A brand that sells online wants a small camera quadcopter for first-time pilots aged 10 and up. It is flown indoors and on still days outdoors, and folds to go into a bag. It travels as a single parcel and is then flown into walls. Most returns in this class are for damaged rotors, arms that no longer stay open, and worn-out batteries. Owners should be able to put a damaged rotor right at home with a small screwdriver. A rotor that hits a finger should do little harm.

The pilot sets the camera's view before take-off and sees its 720p picture on a phone. The aircraft must work with the brand's 2.4 GHz handset and charge from its micro-USB lead at 5 V. It should be easy to see in a dim room.

The maker is a contract moulder of toys. It assembles by hand with small presses and screwdrivers, and the tooling budget covers 25 moulded shapes.

| Target | Value |
|---|---|
| Yearly volume | 200,000 |
| Factory cost, without handset | US$ 15 at most |
| Mass, ready to fly | 75 g at most |
| Spread, rotors turning | 230 × 200 mm at most |
| Folded | 100 × 70 × 50 mm at most |
| Hover on one charge | 6 min |
| Electrical rating | 3.7 V, 14 W in hover |
| Full thrust | at least 1.3 times the weight |
| Camera view | level to at least 75° down |
| Recharge | 2.5 h at most |
| Firm landing on one leg | 3 N |
| Drop onto a hard floor | 1 m |
| Toy safety | EN 71-1, EN 62115 |

The designer's answer:

**What six minutes at 14 W asks for**

14 W at 3.7 V is 3.8 A. Six minutes of that takes 380 mAh, so I choose a 400 mAh lithium polymer cell of 9.5 g. The mass set for the aircraft is 55 g. Adding up my estimates gives more: shells and lights 14.2, four arms 27.6, battery 14.1, boards 4.2, camera 2.2 and screws 1, or 63 g. I size the drive for 63 g.

The other load cases are 3 N on one foot, a blocked rotor, and a drop with the battery aboard.

**Large slow rotors or small fast ones**

| Option | Result |
|---|---|
| 55 mm rotors straight on the motors | Ideal hover power goes with 1/diameter: about 1.5 times as much, which outweighs the gears' losses; short of 6 min |
| 81 mm rotors straight on the motors | 2.2 mN·m needs 3.9 A; 3.9² × 0.47 Ω is 7 W of heat in a 2.5 g motor |
| 81 mm rotors, geared 4 to 1 | 1.2 A per motor in hover; at 0.7 duty, with 0.5 A for lights and electronics, the pack gives about 3.8 A |
| Brushless motors | Four speed controllers to pay for out of US$ 15 |

I take brushed coreless motors, 7 × 16 mm, with gears. Rotor centres 120 mm across and 94 mm fore and aft leave 13 mm between the 81 mm discs, seen from above.

**Folding four arms past each other**

The hinges are 41 mm apart along each side, but each rotor is 49 mm from its hinge. In one plane the folded arms would collide. Laid beside each other they would add a 14 mm pod on each side, about 85 mm in all, which is over the limit.

So the front arms lie 20 mm above the rear ones. A rear rotor stands 13.2 mm over its motor axis, and the front shoulder that it folds under reaches 5.0 mm below the front motor axis, which leaves 1.8 mm. The price is a long front leg.

Diagonal arms are alike, so two arm shapes serve four corners, and one rear cover fits both hands. That makes 22 moulded shapes.

**The rotor drive**

The motor lies in the arm. Its 9-tooth pinion turns a 36-tooth crown gear of module 0.3 on a 1.5 mm steel shaft. Two bronze bushes carry the shaft, 6.9 mm apart between centres.

The motor gives 3.7 V / 6,600 rad/s = 0.56 mN·m per ampere.

| At each rotor | Needed | Motor × 4, before losses |
|---|---|---|
| Hover, 7,200 rpm, 1.2 A | 2.2 mN·m | 2.7 mN·m |
| Full throttle, 8,900 rpm, 1.75 A | 3.3 mN·m | 3.9 mN·m |

Thrust goes with speed squared: (8,900/7,200)² = 1.5 times the weight. Vents in the arm's roof and outlets in its cover let air past the motor.

A blocked motor would draw 3.7 / (0.47 + 0.12 + 0.08) = 5.5 A. The controller therefore reads a shunt for each motor, holds it to 2 A, and stops all four after 0.3 s.

**Blades that give way**

Each blade turns on a 2.9 mm pin, 5 mm from the rotor axis. Rotation pulls it straight and an impact swings it back. Whether that spares a finger at full throttle is to be tested; if not, the sockets on the arms must get a rotor guard, which isn't in the model yet. One screw from above frees both blades, and the hub stays on its shaft.

**Arms that stay open**

A 4.8 mm high eye turns in a 5.0 mm slot. A moulded tail of the arm's cover presses a bump into a dimple of the cheek below. I estimate 35 mN·m to unlock it, still to be tested, against 3.3 mN·m of rotor reaction. The tail stays bent in the dimple, so the test must include creep and wear from folding. A separate steel spring would add four pieces and their fitting to the cost.

**Camera and lights**

A servo or a gimbal costs money and mass, and the view is only set before take-off. The head therefore tilts by hand from 0 to 90° on two stub axles. An O-ring on each axle, squeezed from 1.0 to 0.83 mm, holds it. A second camera looks down.

LEDs behind milky diffusers light the nose and flanks.

**A battery that fits only one way**

A built-in cell would save a case, but a worn cell would end the aircraft. I make a closed pack that slides in from the tail, with the charger inside. An off-centre key stops it at the mouth if it is turned round or over. A square catch on a moulded tongue holds it.

**Materials and processes at 200,000 a year**

| Pieces | Material | Process and what it asks |
|---|---|---|
| Shells, arms, covers, hubs, camera head, battery case | ABS | Injection moulded; walls about 1 mm, 0.6° draft |
| Diffusers | PC | Injection moulded; gated on an ear or hidden tab, so the ends stay clean |
| Blades | PP | Injection moulded in two hands |
| Pinion; crown gear | PA6; acetal | Injection moulded; gates kept off the teeth's flanks |
| Rotor shaft | Stainless steel 304 | Cold headed, then knurled: the collar is upset, not turned |
| Faceplate; barometer pad | PET; foam | Die-cut |
| Boards | FR4 | Etched and reflowed |

Motors, bushes, cell, cameras, Wi-Fi module, connectors, O-rings and 28 thread-forming screws are bought.

**Leads through the hinges**

Two 0.6 mm leads run inside each arm, wrap round the hinge eye and reach the flight board by a slack loop in the body. The rear pairs rise behind hooked ribs, clear of the battery. The camera's ribbon leaves through a slot long enough for the whole tilt.

**Stacking it up, and getting back in**

1. Build the arms, camera head and battery as units.
2. Stand the belly cover upright and add the video module, downward camera, camera head and rear arms.
3. Screw the lower body down over them.
4. Add the battery contacts, diffusers, lights, flight board and front arms, and plug in the leads.
5. Close with the top shell and slide in the battery.

With the battery out, a driver reaches the top shell's tail screws through two holes in the belly.

**Check against the brief**

| Target | Verdict |
|---|---|
| Volume | Not shown: the processes suit it, but cavities, cycle times and assembly minutes have to be worked out |
| Cost | Not costed, which must be done before release; brushed motors, hand tilt, moulded springs and shared arms serve it |
| Mass | Met: 55 g set, 63 g by the sum; to be weighed |
| Spread | Met: 201 × 175 mm |
| Folded | Missed. Body and arms take 87 × 57 × 43 mm, but the outer blades, swung aside for folding, reach about 111 mm across. Before release the hinges must move further out from the flanks, so that both blades of each rotor lie side by side along the folded arm. How far, within the 70 mm, has to be worked out; the model still has the hinges in their old position |
| Hover | To be tested: 0.4 Ah / 3.8 A = 6.3 min, with the cell run flat. Holding back more than 5% to spare it misses 6 min, so a larger cell has to be worked out first |
| Rating | To be measured: 3.7 V × an estimated 3.8 A = 14 W, with nothing to spare |
| Thrust | Met by calculation at 3.7 V: 1.5; an estimated 1.4 at 3.5 V; to be tested on a nearly flat cell |
| View | Met: 0 to 90° |
| Recharge | To be tested: 400 mAh / 250 mA = 1.6 h, plus the slow end of the charge |
| Landing | To be tested: 3 N × 53 mm = 160 N·mm at the hinge |
| Drop, parcel, toy safety | To be tested |
| Handset, phone, charging lead | 2.4 GHz radio, 720p Wi-Fi and a 5 V micro-USB charger are chosen; the brand has yet to give its handset's protocol |
| Moulded shapes | Met: 22 |

Weak spots still open:

- Nothing forces the folding order; the rear arms must go first, which the leaflet must show.
- The rotor shaft has 0.20 mm of end play, set by four lengths of ±0.07 mm and the two bushes. The four combine to ±0.14 mm statistically, but with all four at their limits, 0.28 mm, a shaft binds. Both bushes must therefore be pressed in to a gauge, not to the floors of their seats, which must get deeper. That takes out the bushes' tolerance and leaves 0.14 mm from gear and shaft at their limits, and 0.06 mm for the pressing.
- The battery catch has 0.35 mm of room for an estimated 0.3 mm of tolerance, to be checked on the first mouldings.
- The flank LEDs sit close behind their diffusers and show as spots; how well they are seen in a dim room has to be tried.

design.py (build123d, millimetres) builds the pieces and their assembly, and ends with product, the parts list, where each made piece names the folder of its shop programs. Its other words: bodies: what moves as one, the first standing still; joins: how the copies of a body hold; joints: a tree, each at 0 in the pose drawn; stops: copies that meet at the end of a range; couples: gears, screws, belts and cables; followers: pushed along until they touch; cables: drawn only; order: each copy with the way it comes from, and how far; show: about six seconds of the product at work; limbs: a latch, tab or flap that bends as part of its piece; yearly: how many are made in a year; spec: the ratings, loads, sizes and flows of such a product; drives: what moves each axis; tools: tool points with their payload; balances: it walks, flies, swims or balances; tolerances: datums, sizes and fits that matter, by piece. Part 1 of 3:

FILE: design.py
"""Foldable mini camera quadcopter: four folding arms, four geared rotors, a tilting camera and a slide-in battery."""

import functools
import math

from build123d import *


# Moulding
WALL = 0.9  # of the shells and the battery tray
ARM_WALL, COVER_WALL, CAMERA_WALL, ARM_ROOF, LID_WALL = 1.0, 1.0, 1.0, 0.95, 0.95
RIB = 0.9
DRAFT = 0.6
SLOPE = math.tan(math.radians(DRAFT))
GAP = 0.1  # between neighbouring mouldings
LEAD_IN = 0.3

# Thread-forming screws: pilots are 0.8 of the diameter
SHELL_SCREW, SHELL_PILOT, SHELL_CLEAR, SHELL_HEAD_ROOM = 1.4, 1.1, 1.6, 3.0
ARM_SCREW, ARM_PILOT, ARM_CLEAR, ARM_HEAD_ROOM = 1.2, 0.95, 1.4, 2.4
LONG_SCREW_L, SHORT_SCREW_L, COVER_SCREW_L, HUB_SCREW_L = 6, 4, 4, 3
TIP_ROOM = 0.6
BOSS_D, WELL_D = 3.2, 4.8  # a boss, and a well that takes a screw's head

# Body: the nose points to -y, +x is its left side
HALF = 13.75
Z_BELLY, Z_CHIN, Z_NOSE, Z_FIN, Z_DECK, Z_RIM, Z_TOP = 5.5, 18, 24.5, 23.5, 27, 32, 40
Z_ROOF = Z_DECK - WALL  # of the battery tunnel
TIP_Y, NOTCH_Y, CORNER_Y, FRONT_Y, FLANK_Y, SEAM_Y, BAND_Y, TAIL_Y = -47, -42.5, -41.5, -28.5, -12.5, 29, 31, 35
PRONG_IN, PRONG_OUT = 7.6, 9.3
NOSE = [(PRONG_IN, NOTCH_Y), (PRONG_IN, TIP_Y), (PRONG_OUT, TIP_Y), (HALF, CORNER_Y)]
PRONG_APEX = TIP_Y - (PRONG_OUT - PRONG_IN) * (CORNER_Y - TIP_Y) / (HALF - PRONG_OUT)
NOSE_POINTED = [NOSE[0], (PRONG_IN, PRONG_APEX), NOSE[-1]]
CHIN_RAMP, TAIL_BEVEL = (9.5, 2.5), 4

# Top shell
CROWN_R, CROWN_Y, CROWN_HALF, FACET = 280, 5.5, 7.6, 21
LEDGE_R, LEDGE_Z = 700, 35.5
EDGE_R, COVE_R = 0.6, 0.9  # rounds on spine, ledge and fins; blends at the foot of the spine and in the scoop
SPINE = [(23.5, -50), (23.5, -38), (10.8, -10, 2), (10.8, 34.7, 3)]  # it flares out through the flanks ahead of the ledges
TUNNEL_HALF = 11.8
FIN = [(HALF, 32.5, 3), (16.3, 37, 1.5), (16.3, 39.5, 1.3), (TUNNEL_HALF, 39.5), (TUNNEL_HALF, TAIL_Y)]
SCOOP, SCOOP_Z, SCOOP_TILT, SCOOP_FLARE = [(7.2, -43.5), (4.6, -29.3, 2.2)], 35.7, 3, 2.2
BUTTON_Y, BUTTON_R, BUTTON_NECK, BUTTON_ROOT, BUTTON_SLIT = 2.6, 3.6, 2.0, -3, 0.5
SYMBOL_R, SYMBOL_LINE, SYMBOL_DEPTH = 2.2, 0.5, 0.25
SWITCH_Y, BUTTON_PIN_D, BUTTON_GAP, SWITCH_TRAVEL = 5.1, 1.5, 0.25, 0.2
NOSE_PEG, TAIL_SCREW, CHIN_SCREW = (10.2, -39), (5, 30), (6.3, -24)
RISER_Y, RISER_HALF, RISER_ROOM, RISER_RIB, RISER_BOTTOM = 25.9, 0.7, 0.7, 1.25, 14.5  # the duct of the rear motor leads up the flank
COLLAR_H = 1.3  # of the seats on the deck that the top shell's posts stand on

# Arms: each lies along its own x, with its origin where motor and rotor axes meet
ROTOR_X, ROTOR_Y, SWEEP, FOLD = 60, 47, 30, 120
FRONT_Z, REAR_Z = 29.5, 9.5
ARM_HALF, ARM_TOP, NECK_TOP = 4.6, 4.6, 2.4
CHANNEL = ARM_HALF - ARM_WALL
FLUTE_W, FLUTE_HALF = 1.4, ARM_HALF - WALL  # under each vent, flutes in both walls lead the air down past the motor
STEP_X, STEP_SKEW, STEP_RUN = -38, 15, 1.4
PIVOT, EYE_R, EYE_HUB_R, PIVOT_D, PIVOT_PLAY = (-49, 2.5), 4.6, 3.05, 4.0, 0.2
HEEL_X, CHANNEL_END, REBATE_Z = -47, -46.8, -1.0
GROOVE_X, GROOVE_W, GROOVE_DEPTH = -30.6, 1.0, 0.3
VENTS, VENT_X, VENT_PITCH, VENT_W, VENT_L = 5, -18.3, 2.2, 1.0, 5.4
WINDOW_X, WINDOW_W, WINDOW_L = -10.5, 3.0, 6.8
POD_R, POD_SHOULDER, POD_TOP, POD_CROWN_R, POD_ROOF, POD_ROOM_R = 7.15, 3, 5.3, 4.8, 2.8, 6.1
DISH = [(2.4, POD_TOP), (2.5, 4.3), (3.6, 4.3), (4.1, POD_TOP)]
BEAK, BEAK_TURN, BEAK_BOTTOM, BEAK_TOP = [(2.6, 3.3), (5.3, 4.6), (11.4, 1.45)], -16, -3.3, 4.0
TAB_ROOT, TAB_REACH, TAB_HALF, TONGUE_HALF = 4.6, 8.4, 1.7, 3.6  # where the cover bears under the beak
GUARD_SOCKET, GUARD_AF, GUARD_BEVEL = (4.6, 2.5), 1.9, 0.25
OUTLET, END_OUTLET, END_OUTLET_X = (9.2, 4.8), (3, 4.4), -27.4  # air leaves under the motor and behind it
LUG, LUG_D, LUG_BOTTOM, LUG_TOP, POST_D, POST_TOP = (-6.2, 5.1), 3.4, -3.1, -1.9, 2.9, 2.3
ROOT_SCREW_X = -33
COVER_TOP = -ARM_TOP + COVER_WALL
LEG_TOP, LEG_FOOT, LEG_GROOVE = (0.3, 6.0, 3.0), (2.4, 4.4, 2.4), (3.2, 1.25)  # inner edge, outer face, half width

# Hinge cheeks and the detent: a bump on the arm cover's tail drops into dimples of the lower cheek
SHOULDER_Y, BRACKET_Y, CHEEK_BASE, CHEEK_TIP, CHEEK_X, CHEEK_R = -21, 20, 8.5, 4, 23.5, 1.5
SLOT_HALF = NECK_TOP + GAP
SHOULDER_TOP, BRACKET_TOP, CHEEK_BEVEL = 35.2, 16, 0.9
STUB_H, HINGE_SEAT, THRUST_D = 1.6, 1.5, 5.4
DETENT_X, DETENT_R, DETENT_TIP_R = -45.5, 0.9, 0.45
DETENT_BITE, DETENT_PRELOAD = 0.35, 0.4  # how deep the bump sits in a dimple, and how far its spring is still bent there
DETENT_H = GAP + DETENT_BITE + DETENT_PRELOAD
SPARE_NOTCH = 165  # a second notch at the rear eye's edge, this far round from the open arm's dimple
TAIL_T, TAIL_R, TAIL_ROOT, TAIL_KNEE = 1.4, 1.1, -37.6, -39.2
TAIL_FIXED = ROOT_SCREW_X - ARM_HEAD_ROOM / 2 - COVER_WALL

# Drive: a 9-tooth pinion on the motor turns a 36-tooth crown gear
MOTOR_D, MOTOR_L, MOTOR_SHAFT, MOTOR_SHAFT_L, MOTOR_NOSE = 7, 16, 1.0, 5, 2.5
MOTOR_X, CRADLES, CRADLE_T = -9, (-12.7, -23.9), 1.2
PRESS, PLAIN_PRESS, HUB_PRESS = 0.08, 0.06, 0.04  # interference of the gear's knurl and open cradles, of plain parts in closed seats, and of the hub's knurl
MODULE, PINION_TEETH, CROWN_TEETH, PRESSURE_ANGLE, SHIFT, BACKLASH = 0.3, 9, 36, 20, 0.3, 0.09
RATIO = CROWN_TEETH / PINION_TEETH
PITCH_R = MODULE * PINION_TEETH / 2
BASE_R = PITCH_R * math.cos(math.radians(PRESSURE_ANGLE))
PINION_TIP_R, PINION_X, PINION_L = 1.7, -6.6, 2.5
CROWN_IN, CROWN_OUT, CROWN_TIP, CROWN_WEB, CROWN_HUB_D = 5.15, 5.75, 1.15, (1.8, 2.6), (2.9, 3.7)
WEB_HOLES, WEB_HOLE_D, WEB_HOLE_CIRCLE = 6, 2, 7  # in the crown gear
SHAFT_D, SHAFT_Z, SHAFT_TOP, SHAFT_BEVEL = 1.5, -4, 8.6, 0.15
SPIGOT_D, THRUST_COLLAR_D, THRUST_COLLAR_T = 1.3, 2.4, 0.5  # the hub's knurl stands 1.4 across, so it passes the upper bush
BUSH_D, BUSH_L, LOWER_BUSH_Z = 3, 2, -4.1
END_PLAY = (0.08, 0.12)  # under the crown gear and over the shaft's collar: the gear lands on its bush before its teeth close
PLAY_BAND = 0.07  # plus or minus, on each made length that sets the end play
GEAR_RELIEF = 0.25  # of the pod's roof over the crown gear; the upper bush stands proud of it
THRUST_COLLAR_Z = POD_ROOF - END_PLAY[1] - THRUST_COLLAR_T

# Rotor, in heights over the motor's axis
ROTOR_TURN = 52.5
STEM_D, STEM_Z, HUB_Z, HUB_TOP, CAP_Z, CAP_TOP = 3.8, 5.5, 8.3, 9.7, 12.0, 13.2
PIN_X, HUB_W, HUB_BOSS_D, HUB_WELL_D, CAP_HOLE = 5, 5.4, 4, 4.6, 2.7
PIN_D, PIN_PLAY, PIN_SOCKET = 2.9, 0.2, 1.2
HUB_BOSS_TOP, CAP_SEAT = 11.4, 12.1  # where the cap bears on the hub, and the screw on the cap
BLADE_EYE_R, BLADE_COLLAR_R, BLADE_COLLAR_X = 2.4, 2.8, 0.9
BLADE_PLAN = [(1.2, -1.1), (10.6, -6.1, 0.6), (35.2, -2.1, 0.8), (35.3, 5.0, 0.8), (3.9, 4.4, 1), (0.8, 1.6)]
BLADE_SECTIONS = [(-1, 0.9, (6.0, 10.9, 11.4)), (37, 0.75, (5.3, 10.1, 11.4))]  # station, thickness, heights at BLADE_CHORD
BLADE_CHORD = (-7, 0, 5.5)
BLADE_SWING, BLADE_PARKED = (-86, 106), -82  # trailing and leading, until the root meets the hub

# Camera, about its tilt axis
CAMERA_Y, CAMERA_Z, TILT = -36.5, 15.5, 90
DRUM_R, DRUM_HALF = 6.3, 8.5
SNOUT_W, SNOUT_H, SNOUT_L, FACE_RIM, FACE_T = 16, 10, 7.8, 0.9, 0.5
LENS_X, LENS_D, LENS_L, GLASS_D, SENSOR_W, SENSOR_T = 3, 5.6, 3.6, 4.6, 6, 2.5
SENSOR_SEAT, SENSOR_GRIP = SENSOR_W / 2 + 0.03, 1.6  # ribs hold each sensor square
AXLE_D, AXLE_END, RING_CORD, RING_SEAT_D = 2, 11.5, 1, 3.65
STOP_IN, STOP_OUT, STOP_W = 2.85, 3.7, 1.6
GIMBAL_IN, GIMBAL_R, GIMBAL_OUT, GIMBAL_FACE, GIMBAL_FACE_R = 8.7, 4.8, 12.3, 13.6, 2.6
STAY_T, STAY_BOTTOM, STAY_BLOCK, STAY_RIB, ROLL_Z, ROLL_R = 1.2, -4.7, 11.8, 10.9, 5.7, 1.9
STAY_HEAD_Y, STAY_HEAD_R, STAY_HEAD_H = 5.4, 1.5, 0.9  # a moulded dummy screw head
RIBBON_W, RIBBON_Z, DOWN_CAMERA_Y = 4.6, 16.9, -15
RIBBON_SLOT = (-DRUM_R - 1, 2.2)  # it runs from over the axis round to the bottom of the drum

# Light band
BAND_H = Z_RIM - Z_DECK
BAND_T = 1.0
BAND_MID, BAND_L = (FLANK_Y + BAND_Y) / 2, BAND_Y - FLANK_Y - 2 * GAP
EAR_X, EAR_Y, EAR_D, PEG_D = 11.5, 19.7, 3.8, 1.4
NOSE_END, GATE_TAB = SHOULDER_Y - CHEEK_BASE - GAP, 1.2  # a tab inside one end of the nose diffuser takes its gate
BOARD_T = 0.8
LIGHT_H, FLANK_LIGHT_L, NOSE_LIGHT_L = 4.2, 35, 20
FLANK_LIGHT_X, FLANK_LIGHT_Y, NOSE_LIGHT_Y = 10.7, BAND_MID, -35
FLANK_PAD, NOSE_PAD, LIGHT_RAIL, LEAD_HOLE_D = 12, 5.6, 1.1, 0.5  # from the middle of a light board; the upper rail is plus

# Boards
BOARD_W, BOARD_L, BOARD_Y, BOARD_Z = 21, 38, 3, 29.5
BOARD_TOP = BOARD_Z + BOARD_T
BOARD_SCREWS = [(8.3, 10.6), (-8.3, -10.6)]
BOARD_HOLES = sorted((side * x, y) for x, y in BOARD_SCREWS for side in (1, -1))
SOCKET_X, SOCKET_PITCH, SOCKET_L, SOCKET_H, SOCKET_PIN, PLUG_OUT = 7.2, 1.25, 5.5, 3.5, 4.5, 1.2  # 1.25 mm wire-to-board series
SUPPLY_HOLES, SUPPLY_HOLE_D = [(1.6, -10.3), (-1.6, -10.3)], 1.1
AERIAL_AT, BAROMETER_AT = (-9.2, 6.8), (6.6, 2.0)
SWITCH_BODY, SWITCH_H, BAROMETER, FOAM = (4.2, 3.2, 1.8), 2.5, (2.5, 2.0, 1.0), (4, 4, 3)
VIDEO, VIDEO_Y, VIDEO_Z = (18, 26, 0.8), 4, 7.3

# Battery module
CASE_HALF, CASE_FRONT, CASE_BOTTOM, CASE_TOP = 11.1, -20, 15, 25.8
LID_Z = CASE_TOP - LID_WALL
GUIDE_X, MOUTH_HALF = CASE_HALF + 0.15, CASE_HALF + 0.25
PIER_X, PIERS = 10, [(-14, -10.5), (13.4, 18.4)]
KEY_X, KEY_H = 7.4, 0.9
CELL, CELL_Y, CELL_TAB = (20, 37, 7), 14, 4
CHARGER_W, CHARGER_L, CHARGER_Z, CHARGER_PEGS = 20, 13, 20.6, [(-7.8, -3.8), (-4.3, 4.6)]
CHARGER_Y = CASE_FRONT + WALL + 2 * GAP + CHARGER_L / 2
CHARGER_TOP = CHARGER_Z + BOARD_T
CELL_PADS, THERMISTOR_PAD, CHARGE_LAMP = [(1.6, 4.4), (-1.6, 4.4)], (-7.4, 4.6), (0.2, 4.6)
USB_Y, USB_W = 0.5, 8.6  # micro-USB B
CONTACT_W, CONTACT_L, CONTACT_H, BLADE_PITCH, CONTACT_BLADE = 7, 4.5, 3.4, 2.5, (0.4, 3.8, 2)
LATCH_ROOT, LATCH_END, LATCH_HALF, LATCH_T, LATCH_SLIT = 21, 38.5, 5.5, 1.3, 0.5  # the tongue that the thumb presses
LATCH_Y, LATCH_RAMP, LATCH_H, CATCH_HALF = 33.3, 2.6, 0.85, 2  # the catch on it
LATCH_ROOM = 0.35  # behind the catch, with the pack against the contact block
LATCH_STOP, LATCH_SWING = 23, 4.4  # pressed to its stop, the tongue stays 0.7 over the cell, which may swell by a tenth

UP, DOWN = 1, -1  # the way in which a drafted feature narrows
SIDES = (1, -1)
ON_BASE = (Align.CENTER, Align.CENTER, Align.MIN)


# Features

def outline(points, at=0.0, inset=0.0, plane=Plane.XY):
    """A sketch through corners (x, y) or (x, y, radius), with every side moved in by inset."""
    count = len(points)
    corners = [Vector(*p[:2]) for p in points]
    turn = math.copysign(1, sum(corners[k - 1].cross(corners[k]).Z for k in range(count)))
    runs = []
    for k, corner in enumerate(corners):
        a, b = (corner - corners[k - 1]).normalized(), (corners[(k + 1) % count] - corner).normalized()
        mitre = Vector(-a.Y - b.Y, a.X + b.X) * (turn / (1 + a.dot(b)))
        corner = corner + mitre * inset
        if len(points[k]) == 2:
            runs.append([corner])
            continue
        convex = math.copysign(1, a.cross(b).Z) * turn
        radius = points[k][2] - inset * convex
        reach = radius * abs(a.cross(b).Z) / (1 + a.dot(b))
        runs.append([corner - a * reach, corner + (mitre - mitre.normalized()) * (radius * convex), corner + b * reach])
    edges = []
    for k, run in enumerate(runs):
        edges += [Edge.make_three_point_arc(*run)] if len(run) == 3 else []
        edges.append(Edge.make_line(run[-1], runs[(k + 1) % count][0]))
    return plane.offset(at).from_local_coords(Face(Wire(edges)))


def pad(points, z0, z1, narrows=0, true_at=None, inset=0.0, plane=Plane.XY, mode=Mode.ADD):
    """Extrudes an outline from z0 to z1, with draft if it narrows UP or DOWN; it has its size at true_at, else at its wide end."""
    if not narrows:
        return extrude(outline(points, z0, inset, plane), z1 - z0, dir=plane.z_dir, mode=mode)
    true_at = (z0 if narrows == UP else z1) if true_at is None else true_at
    return loft([outline(points, z, inset + narrows * (z - true_at) * SLOPE, plane) for z in (z0, z1)], ruled=True, mode=mode)


def pocket(*args, **more):
    return pad(*args, **more, mode=Mode.SUBTRACT)


def boss(d, z0, z1, narrows=0, mode=Mode.ADD):
    """A round boss at each of the current locations; with draft, d holds at its narrow end."""
    wide = d / 2 + (z1 - z0) * SLOPE
    with Locations((0, 0, z0)):
        if narrows:
            Cone(*((wide, d / 2) if narrows == UP else (d / 2, wide)), z1 - z0, align=ON_BASE, mode=mode)
        else:
            Cylinder(d / 2, z1 - z0, align=ON_BASE, mode=mode)


def bore(d, z0, z1, narrows=0):
    boss(d, z0, z1, narrows, Mode.SUBTRACT)


def pilot(z0, z1):
    """A deep, drafted pilot hole for a shell screw that enters from below."""
    bore(SHELL_PILOT - GAP, z0, z1, UP)


def press_seat(d, z0, z1, press=PRESS):
    """A six-sided seat for a round part: its flats crush into its corners, so that it grips at either end of the moulding's tolerance."""
    pocket([swung([((d - press) / math.sqrt(3), 0)], angle)[0] for angle in range(0, 360, 60)], z0, z1)


def lead_in(d, z, into, size=LEAD_IN):
    """Chamfers the mouth at z of a bore that runs UP or DOWN from there."""
    with Locations((0, 0, min(z, z + into * size))):
        Cone(*(d / 2 + size, d / 2)[::into], size, align=ON_BASE, mode=Mode.SUBTRACT)


def turned(profile, mode=Mode.ADD):
    """Revolves (radius, z) corners about z."""
    return revolve(outline(profile, plane=Plane.XZ), Axis.Z, mode=mode)


def rect(x0, x1, y0, y1, *radius):
    return [(x0, y0, *radius), (x1, y0, *radius), (x1, y1, *radius), (x0, y1, *radius)]


def flip(points, sx=1, sy=1):
    return [(sx * x, sy * y, *r) for x, y, *r in points]


def both(half):
    """The whole outline from its half on the +x side."""
    return half + flip(half, sx=-1)[::-1]


def lengthwise(half):
    """The whole outline from its half on the +y side."""
    return half + flip(half, sy=-1)[::-1]


def pair(point):
    return [(side * point[0], point[1]) for side in SIDES]


def swung(points, angle, to=(0, 0)):
    c, s = math.cos(math.radians(angle)), math.sin(math.radians(angle))
    return [(to[0] + x * c - y * s, to[1] + x * s + y * c, *r) for x, y, *r in points]


# The left front hinge; the other three are its mirror images
HINGE_X, HINGE_Y = swung([PIVOT], -SWEEP, (ROTOR_X, -ROTOR_Y))[0]
HEEL = (HEEL_X - PIVOT[0], -ARM_HALF - PIVOT[1])  # the corner of the arm's root, from the pivot
HEEL_ANGLE = math.degrees(math.atan2(HEEL[1], HEEL[0]) - math.acos(EYE_R / math.hypot(*HEEL)))  # where its face leaves the eye
DIMPLES = [swung([(DETENT_X - PIVOT[0], -PIVOT[1])], angle - SWEEP, (HINGE_X, HINGE_Y))[0] for angle in (0, FOLD, SPARE_NOTCH)]
TAB_SCREW = swung([(TAB_REACH, 0)], BEAK_TURN)[0]
TAB_PLAN = swung(lengthwise([(TAB_ROOT, TAB_HALF), (TAB_REACH + TAB_HALF, TAB_HALF, TAB_HALF - GAP)]), BEAK_TURN)


def cheek_plan(y, root=HALF - 2):
    """A shoulder or bracket seen from above."""
    base = CHEEK_BASE + (HALF - root) * (CHEEK_BASE - CHEEK_TIP) / (CHEEK_X - HALF)
    return [(root, y - base), (CHEEK_X, y - CHEEK_TIP, CHEEK_R), (CHEEK_X, y + CHEEK_TIP, CHEEK_R), (root, y + base)]


def swing_plan():
    """The room that the left front arm swings in: its heel stops on one side of it, its flank on the other."""
    ease = 0.07
    open_stop = swung([(EYE_R + ease, 1.2), (EYE_R + ease, 9)], HEEL_ANGLE - SWEEP, (HINGE_X, HINGE_Y))
    fold_x, fold_y = HINGE_X + PIVOT[1] - ARM_HALF - ease, HINGE_Y + EYE_R + 0.3
    inside, outside = HALF - 2.5, CHEEK_X + 3
    return [(inside, open_stop[0][1]), *open_stop, (outside, open_stop[1][1]), (outside, fold_y + 6), (fold_x, fold_y + 6), (fold_x, fold_y), (inside, fold_y)]


def lower_cheek_details(z, end):
    """Stubs, screw holes and detent dimples of the two lower cheeks whose faces lie at z; end is 1 in front, -1 behind."""
    with Locations(pair((HINGE_X, end * HINGE_Y))):
        boss(PIVOT_D, z, z + STUB_H - LEAD_IN)
        with Locations((0, 0, z + STUB_H - LEAD_IN)):
            Cone(PIVOT_D / 2, PIVOT_D / 2 - LEAD_IN, LEAD_IN, align=ON_BASE)
        bore(SHELL_CLEAR, z - HINGE_SEAT, z + STUB_H)
    depth = DETENT_BITE + GAP  # the bump wedges on the flanks, clear of the floor
    with Locations([(side * x, end * y, z - depth) for x, y in DIMPLES[:2 if end > 0 else 3] for side in SIDES]):
        Cone(DETENT_TIP_R - GAP, DETENT_TIP_R + DETENT_BITE, depth, align=ON_BASE, mode=Mode.SUBTRACT)


def hinge_posts(z, roof, end):
    """The posts that hang from two upper cheeks down to the stubs; z is the lower cheek's face."""
    with Locations(pair((HINGE_X, end * HINGE_Y))):
        boss(THRUST_D, z + 2 * SLOT_HALF, roof, DOWN)
        boss(PIVOT_D - 0.05, z + STUB_H + LEAD_IN, z + 2 * SLOT_HALF, DOWN)
        with Locations((0, 0, z + STUB_H)):
            Cone(PIVOT_D / 2 - LEAD_IN, (PIVOT_D - 0.05) / 2, LEAD_IN, align=ON_BASE)
        pilot(z + STUB_H, roof - WALL / 2 - 0.2)


# Top shell

def arched(profile, radius, top, y, angles, inset=0.0, mode=Mode.ADD):
    """Sweeps a cross section (x, z) along an arc of the side view that is highest at y."""
    axis = Axis((0, y, top - radius), (1, 0, 0))
    return revolve(outline(profile, -y, inset, Plane.XZ).rotate(axis, angles[0]), axis, angles[1] - angles[0], mode=mode)


@functools.cache
def top_form(inset=0.0):
    """The solid shape of the top shell, with its faces moved in by inset."""
    low, high = Z_FIN - 2, Z_TOP + 2
    edge_z = Z_TOP - (CHEEK_X - CROWN_HALF) * math.tan(math.radians(FACET))
    with BuildPart() as form:
        on_ledge = lambda: [e for e in form.edges() if Z_RIM < e.bounding_box().min.Z and e.bounding_box().max.Z < LEDGE_Z + GAP]
        pad(both(SPINE), low, high, UP, Z_RIM, inset)
        arched(rect(3 - CHEEK_X, CHEEK_X - 3, 10, LEDGE_Z), LEDGE_R, LEDGE_Z, 0, (-4, 1.7), inset)
        fillet([e for e in on_ledge() if abs(e.center().X) < HALF and SHOULDER_Y + 1 < e.center().Y < TAIL_Y], COVE_R + inset)
        pad(both((NOSE_POINTED if inset else NOSE) + FIN), low, high, UP, Z_RIM, inset, mode=Mode.INTERSECT)
        arched(both([(CROWN_HALF, Z_TOP), (CHEEK_X, edge_z), (CHEEK_X, 10)]), CROWN_R, Z_TOP, CROWN_Y, (-10, 15), inset, Mode.INTERSECT)
        if not inset:  # the rounds leave out the notch in the nose and the inner sides of the fins
            crown = [e for face in form.faces() if face.bounding_box().max.Z > Z_TOP - 1 for e in face.edges()]
            fillet([e for e in crown if abs(e.center().X) > CROWN_HALF + GAP / 2 or e.center().Y > BAND_Y]
                   + [e for e in on_ledge() if abs(e.center().X) > HALF - WALL and e.center().Y > 0], EDGE_R)
        with BuildPart(mode=Mode.SUBTRACT) as scoop:
            floor = Plane.XY.offset(SCOOP_Z - inset).moved(Location((0, SCOOP[0][1], 0))).rotated((SCOOP_TILT, 0, 0))
            plan = [(x, y - SCOOP[0][1], *r) for x, y, *r in both(SCOOP)]
            loft([outline(plan, up, -up - 0.4 * inset, floor) for up in (0, SCOOP_FLARE + 1)], ruled=True)
            fillet(scoop.faces().sort_by(Axis.Z)[0].edges().sort_by(Axis.Y)[1:], 2 * COVE_R + inset)
        for side in SIDES:
            plan, knee = flip(cheek_plan(SHOULDER_Y, HALF - 3), side), SHOULDER_TOP - CHEEK_BEVEL
            pad(plan, low, knee - 0.2 * inset, inset=inset)
            if not inset:
                loft([outline(plan, knee), outline(plan, SHOULDER_TOP, CHEEK_BEVEL)], ruled=True)
    return form.part


def keyhole(radius, neck, y0):
    """The outline of the power button, grown to radius and neck."""
    with BuildSketch(Plane.XY.offset(Z_TOP - 3)) as sketch:
        with Locations((0, BUTTON_Y)):
            Circle(radius)
        with Locations((0, (y0 + BUTTON_Y) / 2)):
            Rectangle(2 * neck, BUTTON_Y - y0)
    return sketch.sketch


@functools.cache
def button_marks():
    """The slit that frees the button's tongue, and the power symbol sunk into it."""
    with BuildPart() as marks:
        extrude(keyhole(BUTTON_R + BUTTON_SLIT, BUTTON_NECK + BUTTON_SLIT, BUTTON_ROOT), 4)
        extrude(keyhole(BUTTON_R, BUTTON_NECK, BUTTON_ROOT - 1), 4, mode=Mode.SUBTRACT)
        with BuildSketch(Plane.XY.offset(Z_TOP - SYMBOL_DEPTH)):
            with Locations((0, BUTTON_Y)):
                Circle(SYMBOL_R + SYMBOL_LINE / 2)
                Circle(SYMBOL_R - SYMBOL_LINE / 2, mode=Mode.SUBTRACT)
            with Locations((0, BUTTON_Y - SYMBOL_R)):
                Rectangle(SYMBOL_R, SYMBOL_R, mode=Mode.SUBTRACT)
            with Locations((0, BUTTON_Y - 0.7 * SYMBOL_R)):
                SlotOverall(1.6 * SYMBOL_R, SYMBOL_LINE, rotation=90)
        extrude(amount=1)
    return marks.part


def make_top_shell():
    seat = Z_DECK + COLLAR_H
    with BuildPart() as posts:
        with Locations(pair(TAIL_SCREW)):
            boss(BOSS_D - 0.2, seat, Z_TOP, DOWN)
        with Locations(pair(NOSE_PEG)):
            boss(PEG_D + 0.8, seat, Z_TOP, DOWN)
            boss(PEG_D, Z_ROOF + LEAD_IN, seat, DOWN)
        with Locations((0, SWITCH_Y)):
            boss(BUTTON_PIN_D, BOARD_TOP + SWITCH_H + BUTTON_GAP, Z_TOP, DOWN)
        add(top_form(WALL / 2), mode=Mode.INTERSECT)
    with BuildPart() as shell:
        add(top_form())
        add(top_form(WALL), mode=Mode.SUBTRACT)
        pocket(rect(-30, 30, -60, BAND_Y), Z_CHIN, Z_RIM, UP, Z_RIM)
        pocket(rect(-30, 30, 0, 50), Z_CHIN, Z_FIN)
        pocket(rect(-TUNNEL_HALF - 0.2, TUNNEL_HALF + 0.2, 0, TAIL_Y + 0.3), Z_CHIN, Z_DECK, UP, Z_DECK)  # battery tunnel
        add(button_marks(), mode=Mode.SUBTRACT)
        add(posts.part)
        hinge_posts(Z_DECK, SHOULDER_TOP - WALL / 2, 1)
        with Locations(pair(TAIL_SCREW)):
            pilot(seat, Z_RIM + 2)
    return shell.part


# Lower body: a deck with the flanks hanging from it

def flank_sections(side, inset=0.0, reach=0.0):
    """Top and bottom of a flank, which leans out and gets shorter downward."""
    lean = (Z_DECK - Z_BELLY) * SLOPE
    return [outline(flip(rect(HALF - WALL + inset + d, HALF + reach + d, FLANK_Y + d, SEAM_Y - d), side), z) for z, d in ((Z_BELLY, lean), (Z_DECK, 0))]


@functools.cache
def bracket_form(side, inset=0.0):
    """The block round a rear hinge, from the flank outward."""
    plan, knee = flip(cheek_plan(BRACKET_Y), side), BRACKET_TOP - CHEEK_BEVEL
    with BuildPart() as form:
        pad(plan, Z_BELLY - 1, knee - 0.2 * inset, UP, knee, inset)
        if not inset:
            loft([outline(plan, knee), outline(plan, BRACKET_TOP, CHEEK_BEVEL)], ruled=True)
        root = HALF + 0.3 if inset == WALL else HALF - GAP
        pocket(rect(-root, root, -50, 50), 0, Z_DECK, DOWN, Z_BELLY)
    return form.part


def make_lower_body():
    cheek, slot_top = REAR_Z - SLOT_HALF, REAR_Z + SLOT_HALF
    inner, root = HALF - WALL, HALF - WALL / 2
    # The rear leads lie behind a hooked rib, out of the battery's way; they are laid in through the slit between it and the guard
    duct_x, duct_y, slit_y, guard_y = inner - RISER_ROOM, RISER_Y - RISER_HALF, RISER_Y + RISER_HALF, RISER_Y + RISER_HALF + RISER_ROOM
    hook = [(GUIDE_X, duct_y - RISER_RIB), (root, duct_y - RISER_RIB), (root, duct_y), (duct_x, duct_y), (duct_x, slit_y), (GUIDE_X, slit_y)]
    guard = [(GUIDE_X, guard_y), (root, guard_y), (root, SEAM_Y - 0.05), (GUIDE_X + 0.55, SEAM_Y - GAP), (GUIDE_X, guard_y + 0.7)]
    duct = [(GUIDE_X - 1, slit_y), (duct_x, slit_y), (duct_x, duct_y), (inner, duct_y), (inner, guard_y), (GUIDE_X - 1, guard_y)]
    with BuildPart() as pillars:  # between the cheeks of the left shoulder
        pad(cheek_plan(SHOULDER_Y), Z_DECK, Z_RIM, UP)
        pocket(swing_plan(), Z_DECK, Z_RIM, DOWN, Z_DECK)
        pad(rect(inner, 30, SHOULDER_Y - CHEEK_BASE, FLANK_Y), Z_DECK, Z_RIM, UP, mode=Mode.INTERSECT)
        with Locations((14.7, -27.2), (14.6, -25.4)):  # cored out
            bore(1.5, Z_DECK, Z_RIM, DOWN)
    with BuildPart() as body:
        pad(both(NOSE + [(HALF, BAND_Y - GAP), (TUNNEL_HALF - GAP, BAND_Y - GAP), (TUNNEL_HALF - GAP, TAIL_Y)]), Z_ROOF, Z_DECK)
        for side in SIDES:
            skirt = [(PRONG_IN, CORNER_Y + 0.5), *NOSE[1:], (HALF, FRONT_Y + WALL), (inner, FRONT_Y + WALL), (inner, CORNER_Y + 0.5)]
            pad(flip(skirt, side), Z_NOSE, Z_ROOF)
            pad(flip(cheek_plan(SHOULDER_Y, inner), side), Z_NOSE, Z_DECK)
        pad(rect(-HALF, HALF, FRONT_Y, FLANK_Y + WALL), Z_CHIN, Z_ROOF, DOWN, Z_ROOF)
        pocket(rect(-inner, inner, FRONT_Y + WALL, 0), Z_CHIN, Z_ROOF, UP, Z_CHIN, (Z_ROOF - Z_CHIN) * SLOPE)
        for side in SIDES:
            loft(flank_sections(side), ruled=True)
            add(bracket_form(side))
            add(bracket_form(side, WALL), mode=Mode.SUBTRACT)
            pocket(flip(swing_plan(), side, -1), Z_BELLY - 1, slot_top, UP, slot_top)
            pocket(flip(rect(0, 30, BRACKET_Y - CHEEK_BASE - 0.3, 40), side), 0, cheek)
            for y in (-9, 5):  # ribs with a ramp toward the mouth guide the battery
                pad(flip([(GUIDE_X, y), (HALF - WALL / 2, y), (HALF - WALL / 2, y + 4), (GUIDE_X, y + RIB)], side), Z_CHIN + 4, Z_ROOF, DOWN)
            pad(flip(hook, side), RISER_BOTTOM, Z_ROOF, DOWN)
            pad(flip(guard, side), RISER_BOTTOM, Z_ROOF, DOWN)
        add(pillars.part)
        add(mirror(pillars.part, Plane.YZ, mode=Mode.PRIVATE))
        lower_cheek_details(Z_DECK, 1)
        with BuildSketch(Plane.XY.offset(Z_ROOF)):  # air enters over the camera
            with Locations((0, FRONT_Y - 3)):
                with GridLocations(2.8, 1, 8, 1):
                    SlotOverall(4, 1.6, rotation=90)
        extrude(amount=WALL, mode=Mode.SUBTRACT)
        for side in SIDES:  # the cheeks are cored out from below
            pocket(flip(cheek_plan(SHOULDER_Y, inner), side), Z_NOSE, Z_DECK - HINGE_SEAT, inset=WALL + GAP)
        hinge_posts(cheek, BRACKET_TOP - WALL / 2, -1)

        # Seats of pegs and screws
        with Locations(pair(NOSE_PEG)):
            boss(BOSS_D, Z_DECK, Z_DECK + COLLAR_H)
            bore(PEG_D + 2 * GAP, Z_ROOF, Z_RIM)
            lead_in(PEG_D + 2 * GAP, Z_DECK + COLLAR_H, DOWN, 0.2)
        with Locations(pair(TAIL_SCREW)):
            boss(WELL_D, Z_DECK, Z_DECK + COLLAR_H)
            bore(SHELL_HEAD_ROOM, Z_ROOF, Z_DECK + COLLAR_H - WALL)
            bore(SHELL_CLEAR, Z_ROOF, Z_RIM)
        with Locations(pair(CHIN_SCREW)):
            boss(BOSS_D, Z_CHIN, Z_ROOF, DOWN)
            pilot(Z_CHIN, Z_CHIN + SHORT_SCREW_L + TIP_ROOM)
        with Locations([(x, BOARD_Y + y) for x, y in BOARD_SCREWS]):
            boss(BOSS_D, Z_DECK, BOARD_Z)
            bore(SHELL_PILOT, Z_ROOF, BOARD_Z)
        with Locations([(-x, BOARD_Y + y) for x, y in BOARD_SCREWS]):  # pegs that locate the board
            boss(SHELL_CLEAR + 0.8, Z_DECK, BOARD_Z)
            boss(SHELL_CLEAR - GAP, BOARD_Z, BOARD_TOP + LEAD_IN)

        # Pegs for the diffusers and staggered ribs for the light boards
        with Locations([(side * EAR_X, BAND_MID + end * EAR_Y) for side in SIDES for end in SIDES]):
            boss(PEG_D, Z_DECK, Z_DECK + 2)
        for side in SIDES:
            for y in (FLANK_LIGHT_Y - 10, FLANK_LIGHT_Y + 10):
                pad(flip(rect(FLANK_LIGHT_X - RIB, FLANK_LIGHT_X, y - 1.5, y + 1.5), side), Z_DECK, Z_DECK + 2)
            pad(flip(rect(FLANK_LIGHT_X + BOARD_T, HALF - BAND_T - 2 * GAP, FLANK_LIGHT_Y - 2, FLANK_LIGHT_Y + 2), side), Z_DECK, Z_DECK + 0.6)
            pad(flip(rect(4, 7, NOSE_LIGHT_Y, NOSE_LIGHT_Y + RIB), side), Z_DECK, Z_DECK + 2.8)
        pad(rect(-2, 2, NOSE_LIGHT_Y - BOARD_T - RIB, NOSE_LIGHT_Y - BOARD_T), Z_DECK, Z_DECK + 0.6)

        # The contact block's back rest, and openings for it, the leads, the air and the battery's catch
        back = CASE_FRONT - CONTACT_L
        pad(rect(-CHIN_SCREW[0] + 1, CHIN_SCREW[0] - 1, back - WALL, back), CHARGER_TOP, Z_ROOF, DOWN)
        pocket(rect(-CONTACT_W / 2, CONTACT_W / 2, back, CASE_FRONT + CONTACT_BLADE[1] + 0.5), Z_ROOF, Z_DECK)
        pocket(rect(-6, 6, -16, 26.5, 2), Z_ROOF, Z_DECK)
        for side in SIDES:
            for y0, y1 in ((-5, 11), (16.2, guard_y)):
                pocket(flip(rect(3, 9.6, y0, y1, 1), side), Z_ROOF, Z_DECK)
            pocket(flip(rect(5.5, 10.5, -18.5, -14.5, 1), side), Z_ROOF, Z_DECK)
            pocket(flip(rect(8.6, 12.3, -27.3, -19.7, 0.5), side), Z_ROOF, Z_DECK)
            pocket(flip(rect(8, GUIDE_X, duct_y - 1, guard_y), side), Z_ROOF, Z_DECK)
            pocket(flip(duct, side), Z_ROOF, Z_DECK)
            pocket(flip(rect(GUIDE_X, duct_x, duct_y, slit_y), side), Z_ROOF + 0.3, Z_DECK)
        pocket(rect(-7, 7, FRONT_Y - 1, FRONT_Y + WALL + 0.5), Z_CHIN, CAMERA_Z + DRUM_R - 0.3, UP)
        pocket(rect(-CATCH_HALF - 0.4, CATCH_HALF + 0.4, LATCH_Y - LATCH_RAMP, LATCH_Y + LATCH_ROOM), Z_ROOF, Z_DECK)
    return body.part


# Belly cover: the chin, the floor with the rear hinges' lower cheeks, and the tail

@functools.cache
def belly_form(inset=0.0):
    side_view = [(FRONT_Y - 1, Z_DECK + 3), (FRONT_Y - 1, Z_BELLY + CHIN_RAMP[1] * (1 + 1 / CHIN_RAMP[0])), (FRONT_Y + CHIN_RAMP[0], Z_BELLY),
                 (TAIL_Y - TAIL_BEVEL, Z_BELLY), (TAIL_Y + 1, Z_BELLY + TAIL_BEVEL + 1), (TAIL_Y + 1, Z_DECK + 3)]
    with BuildPart() as form:
        pad(rect(-HALF, HALF, FRONT_Y, TAIL_Y), Z_BELLY - 1, Z_DECK, DOWN, Z_ROOF, inset)
        pad(side_view, -20, 20, inset=inset, plane=Plane.YZ, mode=Mode.INTERSECT)
    return form.part


# The battery's mouth, and the groove in its sill that only the key of a pack held the right way passes
MOUTH = [(both([(MOUTH_HALF, BAND_Y), (MOUTH_HALF, TAIL_Y - 0.5), (MOUTH_HALF + 1, TAIL_Y + 0.5)]), CASE_BOTTOM),
         (rect(KEY_X - RIB, KEY_X + RIB, BAND_Y, TAIL_Y + 0.5), CASE_BOTTOM - KEY_H - 0.3)]


def make_belly_cover():
    floor, cheek = Z_BELLY + WALL, REAR_Z - SLOT_HALF
    floor_half = HALF - WALL + (Z_DECK - cheek) * SLOPE - GAP
    with BuildPart() as wells:
        with Locations(pair(CHIN_SCREW)):
            boss(WELL_D, Z_BELLY, Z_CHIN, UP)
        add(belly_form(WALL / 2), mode=Mode.INTERSECT)
    with BuildPart() as rail:  # it carries the battery without a break from the sill onto the rear piers
        pad(rect(-RIB / 2, RIB / 2, VIDEO_Y + VIDEO[1] / 2 + 0.4, TAIL_Y), Z_BELLY, CASE_BOTTOM, UP, CASE_BOTTOM)
        add(belly_form(WALL / 2), mode=Mode.INTERSECT)
    with BuildPart() as cover:
        add(belly_form())
        add(belly_form(WALL), mode=Mode.SUBTRACT)
        pocket(rect(-20, 20, FLANK_Y - GAP, SEAM_Y + GAP), floor, Z_RIM, DOWN, Z_DECK)  # the flanks stand here
        pocket(rect(-20, 20, -40, 0), Z_CHIN, Z_RIM)
        pocket(rect(-20, 20, 0, 40), Z_ROOF, Z_RIM)
        pocket(rect(-20, 20, BAND_Y - GAP, 40), Z_FIN, Z_RIM)
        for plan, z in MOUTH:
            pocket(plan, z, Z_RIM, DOWN, z)
        for side in SIDES:
            pocket(flip(rect(floor_half, 20, FLANK_Y + 0.115, BRACKET_Y), side), 0, floor)
            pad(flip(cheek_plan(BRACKET_Y, HALF), side), Z_BELLY, cheek)
            pad(flip(rect(HALF - 2, HALF, BRACKET_Y - CHEEK_BASE, BRACKET_Y + CHEEK_BASE), side), Z_BELLY, cheek)
            stay = rect(GIMBAL_IN - GAP, GIMBAL_IN + STAY_T + GAP, FRONT_Y - 1, FRONT_Y + 2)
            pocket(flip(stay, side), CAMERA_Z + STAY_BOTTOM, Z_DECK, DOWN, CAMERA_Z + STAY_BOTTOM)
            for y0, y1 in PIERS:  # the battery rides on these, up a ramp
                pad(flip(rect(PIER_X - RIB / 2, PIER_X + RIB / 2, y0, y1), side), floor, CASE_BOTTOM, UP, CASE_BOTTOM)
                pocket([(y1 - 2, CASE_BOTTOM), (y1 + 0.5, CASE_BOTTOM), (y1 + 0.5, CASE_BOTTOM - 1)], side * PIER_X - 1, side * PIER_X + 1, plane=Plane.YZ)
            for end in SIDES:  # corner seats of the video module
                x, y = VIDEO[0] / 2, VIDEO[1] / 2
                seat = [(a, VIDEO_Y + b) for a, b in flip(rect(x - 3, x - 1, y - 2, y + GAP + RIB), side, end)]
                pad(seat, floor, VIDEO_Z + VIDEO[2])
        pocket(rect(-VIDEO[0] / 2, VIDEO[0] / 2, VIDEO_Y - VIDEO[1] / 2 - GAP, VIDEO_Y + VIDEO[1] / 2 + GAP), VIDEO_Z, VIDEO_Z + 2)
        lower_cheek_details(cheek, -1)
        pocket(rect(-RIBBON_W / 2, RIBBON_W / 2, FRONT_Y - 1, FRONT_Y + 2), RIBBON_Z - 1.5, Z_DECK, DOWN, RIBBON_Z)
        add(wells.part)
        with Locations(pair(CHIN_SCREW)):
            bore(SHELL_HEAD_ROOM, Z_BELLY, Z_CHIN - WALL, UP)
            bore(SHELL_CLEAR, Z_BELLY, Z_CHIN)
        with Locations(pair(TAIL_SCREW)):  # with the battery out, a driver reaches the top shell's tail screws through these
            bore(BOSS_D, Z_BELLY, floor + 3)
        with Locations((0, DOWN_CAMERA_Y)):  # seat of the downward camera
            boss(LENS_D + 2 * WALL, floor, Z_BELLY + 0.3 + LENS_L)
            bore(LENS_D + GAP, Z_BELLY, Z_CHIN, DOWN)
        for side in SIDES:
            fence = rect(SENSOR_SEAT, SENSOR_SEAT + RIB, DOWN_CAMERA_Y - 2.2, DOWN_CAMERA_Y + 2.2)
            pad(flip(fence, side), floor, Z_BELLY + 0.3 + LENS_L + SENSOR_GRIP, UP, Z_BELLY + 0.3 + LENS_L)
        with BuildSketch(Plane.XY.offset(Z_BELLY)):  # vents under the video module
            with Locations((0, VIDEO_Y + 0.5)):
                with GridLocations(1, 3, 1, 8):
                    SlotOverall(14, 1.8)
        extrude(amount=WALL, mode=Mode.SUBTRACT)
        add(rail.part)
    return cover.part


# Light band

def make_nose_diffuser():
    with BuildPart() as diffuser:
        pad(both(NOSE + [(HALF, 0)]), Z_DECK, Z_RIM, UP)
        pocket(both(NOSE_POINTED + [(HALF, 5)]), Z_DECK, Z_RIM, DOWN, Z_RIM, BAND_T + BAND_H * SLOPE)
        pad(rect(HALF - BAND_T - GATE_TAB, HALF - BAND_T / 2, NOSE_END - GATE_TAB, NOSE_END + GAP), Z_DECK, Z_DECK + BAND_T)
        pocket(rect(-20, 20, NOSE_END, 10), Z_DECK, Z_RIM, DOWN, Z_DECK)
        with Locations(pair(NOSE_PEG)):  # ears round the pegs' collars
            boss(BOSS_D + 2 * BAND_T + 0.4, Z_DECK, Z_DECK + COLLAR_H)
            bore(BOSS_D + GAP, Z_DECK, Z_RIM)
    return diffuser.part


def make_flank_diffuser():
    """Its outer face lies at x = 0."""
    with BuildPart() as diffuser:
        pad(rect(-BAND_T - 2 * BAND_H * SLOPE, 0, -BAND_L / 2, BAND_L / 2), 0, BAND_H, UP)
        with Locations([(EAR_X - HALF, end * EAR_Y) for end in SIDES]):  # ears on the deck's pegs
            boss(EAR_D, 0, COLLAR_H)
            bore(PEG_D + GAP, 0, COLLAR_H)
    return diffuser.part


# Arms

@functools.cache
def arm_form(beak=True):
    """Beam, root and pod as one solid of the arm's full height."""
    heel_end = swung([(EYE_R, 0)], HEEL_ANGLE, PIVOT)[0]
    flank_start = (PIVOT[0] + math.sqrt(EYE_R**2 - (ARM_HALF - PIVOT[1]) ** 2), ARM_HALF)

    def plan(z):
        grow = (ARM_TOP - z) * SLOPE
        with BuildSketch(Plane.XY.offset(z)) as sketch:
            with BuildLine():
                Polyline(flank_start, (0, ARM_HALF), (0, -ARM_HALF), (HEEL_X, -ARM_HALF), heel_end)
                ThreePointArc(heel_end, (PIVOT[0], PIVOT[1] + EYE_R), flank_start)
            make_face()
            if grow:
                offset(amount=grow, kind=Kind.INTERSECTION)
        return sketch.sketch

    with BuildPart() as form:
        loft([plan(-ARM_TOP), plan(ARM_TOP)], ruled=True)
        foot = POD_R + (POD_SHOULDER + ARM_TOP) * SLOPE
        turned([(0, -ARM_TOP), (foot, -ARM_TOP), (POD_R, POD_SHOULDER), (POD_CROWN_R + 0.4, POD_TOP - 0.5, 0.3), (POD_CROWN_R, POD_TOP), *DISH[::-1], (0, POD_TOP)])
        pad(swung(lengthwise(BEAK), BEAK_TURN), -ARM_TOP, BEAK_TOP, UP, BEAK_TOP)
    return form.part


def step_wedge(way, reach=15, mode=Mode.ADD):
    """What takes the root down to the neck's height above (UP) or below (DOWN); the step is skewed."""
    plane = Plane((STEP_X, 0, 0), x_dir=swung([(1, 0)], -STEP_SKEW)[0], z_dir=swung([(0, -1)], -STEP_SKEW)[0])
    run = STEP_RUN / (ARM_TOP - NECK_TOP)
    return pad(flip([(run, ARM_TOP + 1), (-STEP_RUN, NECK_TOP), (-25, NECK_TOP), (-25, ARM_TOP + 1)], sy=way), -reach, reach, plane=plane, mode=mode)


@functools.cache
def arm_room():
    """The channel that is open below, from the root to the pod."""
    with BuildPart() as room:
        pad(rect(CHANNEL_END, -3, -CHANNEL, CHANNEL), -ARM_TOP, ARM_TOP - ARM_ROOF, UP, ARM_TOP)
        with Locations(PIVOT):
            bore(2 * EYE_HUB_R, -ARM_TOP, ARM_TOP, DOWN)
        knee = STEP_X + ARM_HALF * math.tan(math.radians(STEP_SKEW))
        pocket([(knee + 0.4, ARM_TOP - ARM_ROOF), (knee - 1, NECK_TOP - ARM_WALL), (-55, NECK_TOP - ARM_WALL), (-55, ARM_TOP), (knee + 0.4, ARM_TOP)], -5, 5, plane=Plane.XZ)
        pocket(rect(-POD_R + 1.7, 0, -5, 5), POD_ROOF, ARM_TOP)
        boss(2 * POD_ROOM_R, -ARM_TOP, POD_ROOF, UP)
        for k in range(VENTS):
            x = VENT_X + (k - (VENTS - 1) / 2) * VENT_PITCH
            pad(rect(x - FLUTE_W / 2, x + FLUTE_W / 2, -FLUTE_HALF, FLUTE_HALF), -ARM_TOP, ARM_TOP - ARM_ROOF, UP, ARM_TOP)
    return room.part


def cradle(x, seat_d):
    """A rib across the channel with a seat that is open below."""
    with BuildPart() as rib:
        pad(rect(x - CRADLE_T / 2, x + CRADLE_T / 2, -CHANNEL - 0.4, CHANNEL + 0.4), -1.2, ARM_TOP - WALL / 2, DOWN)
        with BuildSketch(Plane.YZ.offset(x)):
            Circle(seat_d / 2)
            Polygon(*both([(seat_d / 2, 0), (seat_d / 2, -0.5), (seat_d / 2 + 0.4, -2)]), align=None)
        extrude(amount=1, both=True, mode=Mode.SUBTRACT)
    return rib.part

@functools.cache
def make_arm_a():
    """Left front and right rear."""
    with BuildPart() as rebate:  # the leads wrap round the eye's hub here
        pad(rect(-60, CHANNEL_END + 0.1, -10, 10), -ARM_TOP, REBATE_Z)
        with Locations(PIVOT):
            bore(2 * EYE_HUB_R, -ARM_TOP, ARM_TOP, DOWN)
    with BuildPart() as beak_room:
        pad(swung(rect(0, 15, -8, 8), BEAK_TURN), -ARM_TOP, BEAK_BOTTOM)
        with Locations((0, 0, -ARM_TOP)):
            Cone(POD_R + (POD_SHOULDER + ARM_TOP) * SLOPE, POD_R + (POD_SHOULDER + ARM_TOP) * SLOPE + 0.1, ARM_TOP + POD_ROOF, align=ON_BASE, mode=Mode.SUBTRACT)
    with BuildPart() as arm:
        add(arm_form())
        for way in (UP, DOWN):
            step_wedge(way, mode=Mode.SUBTRACT)
        pocket(swung(lengthwise([BEAK[0], BEAK[1], (POD_R + 1, BEAK[1][1])]), BEAK_TURN), BEAK_TOP, POD_TOP + 1)
        pocket(rect(GROOVE_X - GROOVE_W / 2, GROOVE_X + GROOVE_W / 2, -5, 5), ARM_TOP - GROOVE_DEPTH, ARM_TOP)
        for side in SIDES:
            pad(flip(rect(LUG[0] - POST_D / 2, LUG[0] + POST_D / 2, 3, LUG[1] + POST_D / 2, POST_D / 2 - 0.1), sy=side), LUG_TOP, POST_TOP, UP, POST_TOP)
        add([arm_room(), rebate.part, beak_room.part], mode=Mode.SUBTRACT)
        pocket(rect(LUG[0] - LUG_D / 2 - GAP, LUG[0] + LUG_D / 2 + GAP, -8, 8), -ARM_TOP, LUG_TOP)
        pocket(rect(0, POD_R + 1, -TONGUE_HALF - GAP, TONGUE_HALF + GAP), -ARM_TOP, COVER_TOP)
        pocket(TAB_PLAN, -ARM_TOP, LUG_TOP, inset=-GAP)
        with Locations(TAB_SCREW):
            bore(ARM_PILOT, LUG_TOP, POD_ROOF, UP)

        # Motor cradles, stops and the root's screw boss
        add([cradle(x, MOTOR_D - PRESS) for x in CRADLES])
        add([cradle(MOTOR_X + CRADLE_T / 2 + 0.02, MOTOR_NOSE + 2), cradle(MOTOR_X - MOTOR_L - GAP - CRADLE_T / 2, MOTOR_D - 2)])
        with Locations((ROOT_SCREW_X, 0)):
            boss(POST_D, LUG_TOP, ARM_TOP - WALL / 2, DOWN)
        pad(rect(ROOT_SCREW_X, ROOT_SCREW_X + 3.5, -CRADLE_T / 2, CRADLE_T / 2), 0.6, ARM_TOP - WALL / 2)  # braces the boss against the detent's spring
        with Locations(LUG, (LUG[0], -LUG[1]), (ROOT_SCREW_X, 0)):
            bore(ARM_PILOT, LUG_TOP, LUG_BOTTOM + COVER_SCREW_L + TIP_ROOM)

        with BuildSketch(Plane.XY.offset(ARM_TOP - WALL - 0.4)):
            with Locations((VENT_X, 0)):
                with GridLocations(VENT_PITCH, 1, VENTS, 1):
                    RectangleRounded(VENT_W, VENT_L, 0.3)
            with Locations((WINDOW_X, 0)):
                Rectangle(WINDOW_W, WINDOW_L)
        extrude(amount=2, mode=Mode.SUBTRACT)
        with BuildSketch(Plane.XY.offset(POD_ROOF)):  # sockets for the pegs of a rotor guard
            with Locations(swung([GUARD_SOCKET, (GUARD_SOCKET[0], -GUARD_SOCKET[1])], BEAK_TURN)):
                RegularPolygon(GUARD_AF / 2, 6, major_radius=False, rotation=BEAK_TURN + 30)
        extrude(amount=2, mode=Mode.SUBTRACT)
        for centre in swung([GUARD_SOCKET, (GUARD_SOCKET[0], -GUARD_SOCKET[1])], BEAK_TURN):
            mouth = [swung([(GUARD_AF / math.sqrt(3), 0)], BEAK_TURN + angle, centre)[0] for angle in range(30, 390, 60)]
            loft([outline(mouth, BEAK_TOP - GUARD_BEVEL), outline(mouth, BEAK_TOP, -GUARD_BEVEL)], ruled=True, mode=Mode.SUBTRACT)

        with BuildPart(mode=Mode.SUBTRACT):  # the pod's roof is cored out
            boss(2 * POD_ROOM_R - 1, POD_ROOF, POD_ROOF + 0.45)
            bore(BUSH_D + 2 * WALL, POD_ROOF, POD_TOP)
            pocket(swung(rect(1.4, 8, -8, 8), BEAK_TURN), POD_ROOF, POD_TOP)
            pocket(rect(-8, -4.3, -8, 8), POD_ROOF, POD_TOP)
        lead_in(2 * (POD_ROOM_R - GEAR_RELIEF), POD_ROOF, UP, GEAR_RELIEF)
        press_seat(BUSH_D, POD_ROOF, POD_ROOF + BUSH_L, PLAIN_PRESS)
        lead_in(BUSH_D - 2 * PRESS, POD_ROOF + GEAR_RELIEF, UP)
        bore(SHAFT_D + 0.5, POD_ROOF, POD_TOP)
        with Locations(PIVOT):
            bore(PIVOT_D + PIVOT_PLAY, -NECK_TOP, NECK_TOP, UP)
            lead_in(PIVOT_D + PIVOT_PLAY, NECK_TOP, DOWN)
    return arm.part


def make_arm_b():
    """Right front and left rear."""
    with BuildPart() as arm:
        add(mirror(make_arm_a(), Plane.XZ, mode=Mode.PRIVATE))
    return arm.part


def tail_profile(low, high):
    """The side view of the cover's tail between two heights over its underside."""
    under, over = ([(TAIL_FIXED + 1, -ARM_TOP + z), (TAIL_ROOT + z / 2, -ARM_TOP + z), (TAIL_KNEE + z / 2, -NECK_TOP + z), (PIVOT[0], -NECK_TOP + z)] for z in (low, high))
    return under + over[::-1]


def arm_cover(height):
    """Closes an arm from below; its leg reaches the floor, height under the motor's axis."""
    length = FRONT_Z - ARM_TOP
    share = (height - ARM_TOP) / length
    foot = [a + (b - a) * share for a, b in zip(LEG_TOP, LEG_FOOT)]
    with BuildPart() as tail:  # the detent's spring, as moulded: about 2 N in a dimple, 3.5 N and 17 MPa between them
        pad(tail_profile(0, TAIL_T), -CHANNEL, CHANNEL, plane=Plane.XZ)
        plan = [(DETENT_X - TAIL_R, TAIL_R - 0.1, 0.9), (TAIL_KNEE, 2.1), (TAIL_ROOT + 0.8, CHANNEL), (0, CHANNEL)]
        pad(lengthwise(plan), -ARM_TOP, 0, mode=Mode.INTERSECT)
        with Locations((DETENT_X, 0, -NECK_TOP - DETENT_H)):
            Cone(DETENT_TIP_R, DETENT_R, DETENT_R - DETENT_TIP_R, align=ON_BASE)
            boss(2 * DETENT_R, DETENT_R - DETENT_TIP_R, DETENT_H)
    with BuildPart() as tongue:  # it carries a landing's load into the pod's wall, past the gear
        boss(2 * POD_R, -ARM_TOP, COVER_TOP)
        pad(rect(0, POD_R + 1, -TONGUE_HALF, TONGUE_HALF), -ARM_TOP, COVER_TOP, mode=Mode.INTERSECT)
    with BuildPart() as leg:
        loft([outline(rect(x0, x1, -half, half), z) for (x0, x1, half), z in ((foot, -height), (LEG_TOP, -ARM_TOP))], ruled=True)
        fillet(leg.edges().group_by(Axis.Z)[1].group_by(Axis.X)[-1], 0.7)
        fillet(leg.faces().sort_by(Axis.Z)[0].edges().filter_by(Axis.X), 0.4)
        groove = LEG_GROOVE[0] if height == FRONT_Z else LEG_TOP[1] - 1.5
        pocket(rect(-2, groove, -LEG_GROOVE[1], LEG_GROOVE[1]), -height, -ARM_TOP, UP, -ARM_TOP)
    with BuildPart() as cover:
        pad(rect(TAIL_FIXED, 0, -CHANNEL, CHANNEL), -ARM_TOP, COVER_TOP)
        boss(2 * POD_ROOM_R, -ARM_TOP, COVER_TOP)
        pad(rect(LUG[0] - LUG_D / 2, LUG[0] + LUG_D / 2, -LUG[1] - LUG_D / 2, LUG[1] + LUG_D / 2, LUG_D / 2 - 0.1), LUG_BOTTOM, LUG_TOP)
        pad(rect(LUG[0] - LUG_D / 2, LUG[0] + LUG_D / 2, -ARM_HALF, ARM_HALF), -ARM_TOP, LUG_BOTTOM)
        pocket(rect(-10, -2, -2.7, 2.7), COVER_TOP, LUG_TOP)
        add([tongue.part, tail.part, leg.part])
        for x in CRADLES:  # saddles under the motor
            pad(rect(x - CRADLE_T / 2, x + CRADLE_T / 2, -CHANNEL + 0.2, CHANNEL - 0.2), COVER_TOP, -2.4)
        with Locations(Location((MOTOR_X - MOTOR_L / 2, 0, 0), (0, 90, 0))):
            Cylinder(MOTOR_D / 2, MOTOR_L, mode=Mode.SUBTRACT)
        with Locations((ROOT_SCREW_X, 0)):
            boss(ARM_HEAD_ROOM + 2 * COVER_WALL, COVER_TOP, LUG_TOP)
        with Locations(LUG, (LUG[0], -LUG[1]), (ROOT_SCREW_X, 0)):
            bore(ARM_CLEAR, -ARM_TOP, LUG_TOP)
            bore(ARM_HEAD_ROOM, -ARM_TOP, LUG_BOTTOM)
        boss(BUSH_D + 2 * COVER_WALL, -ARM_TOP - 0.6, LOWER_BUSH_Z + BUSH_L)
        press_seat(BUSH_D, LOWER_BUSH_Z, 0, PLAIN_PRESS)
        lead_in(BUSH_D - 2 * PRESS, LOWER_BUSH_Z + BUSH_L, DOWN)
        bore(SHAFT_D + 0.4, -ARM_TOP - 0.6, 0)  # an anvil backs the shaft here while the rotor is pressed on
        with BuildSketch(Plane.XY.offset(-ARM_TOP)):
            with Locations((VENT_X, 0)):
                RectangleRounded(*OUTLET, 0.8)
            with Locations((END_OUTLET_X, 0)):
                RectangleRounded(*END_OUTLET, 0.8)
        extrude(amount=COVER_WALL, mode=Mode.SUBTRACT)
    return cover.part


@functools.cache
def make_front_cover_a():
    """Left front."""
    with BuildPart() as cover:
        add(arm_cover(FRONT_Z))
        pad(swung(rect(TAB_ROOT, POD_R - 0.3, -TAB_HALF, TAB_HALF), BEAK_TURN), COVER_TOP, LUG_BOTTOM)
        pad(TAB_PLAN, LUG_BOTTOM, LUG_TOP)  # a screw through this tab takes the long leg's leverage
        with Locations(TAB_SCREW):
            bore(ARM_CLEAR, LUG_BOTTOM, LUG_TOP)
    return cover.part


def make_front_cover_b():
    """Right front."""
    with BuildPart() as cover:
        add(mirror(make_front_cover_a(), Plane.XZ, mode=Mode.PRIVATE))
    return cover.part


def make_rear_cover():
    return arm_cover(REAR_Z)


# Gears and shaft

def involute(radius):
    """Half the angle that a pinion tooth takes up at that radius."""
    inv = lambda a: math.tan(a) - a
    pressure = math.radians(PRESSURE_ANGLE)
    return (math.pi / 2 + 2 * SHIFT * math.tan(pressure)) / PINION_TEETH + inv(pressure) - inv(math.acos(min(BASE_R / radius, 1)))
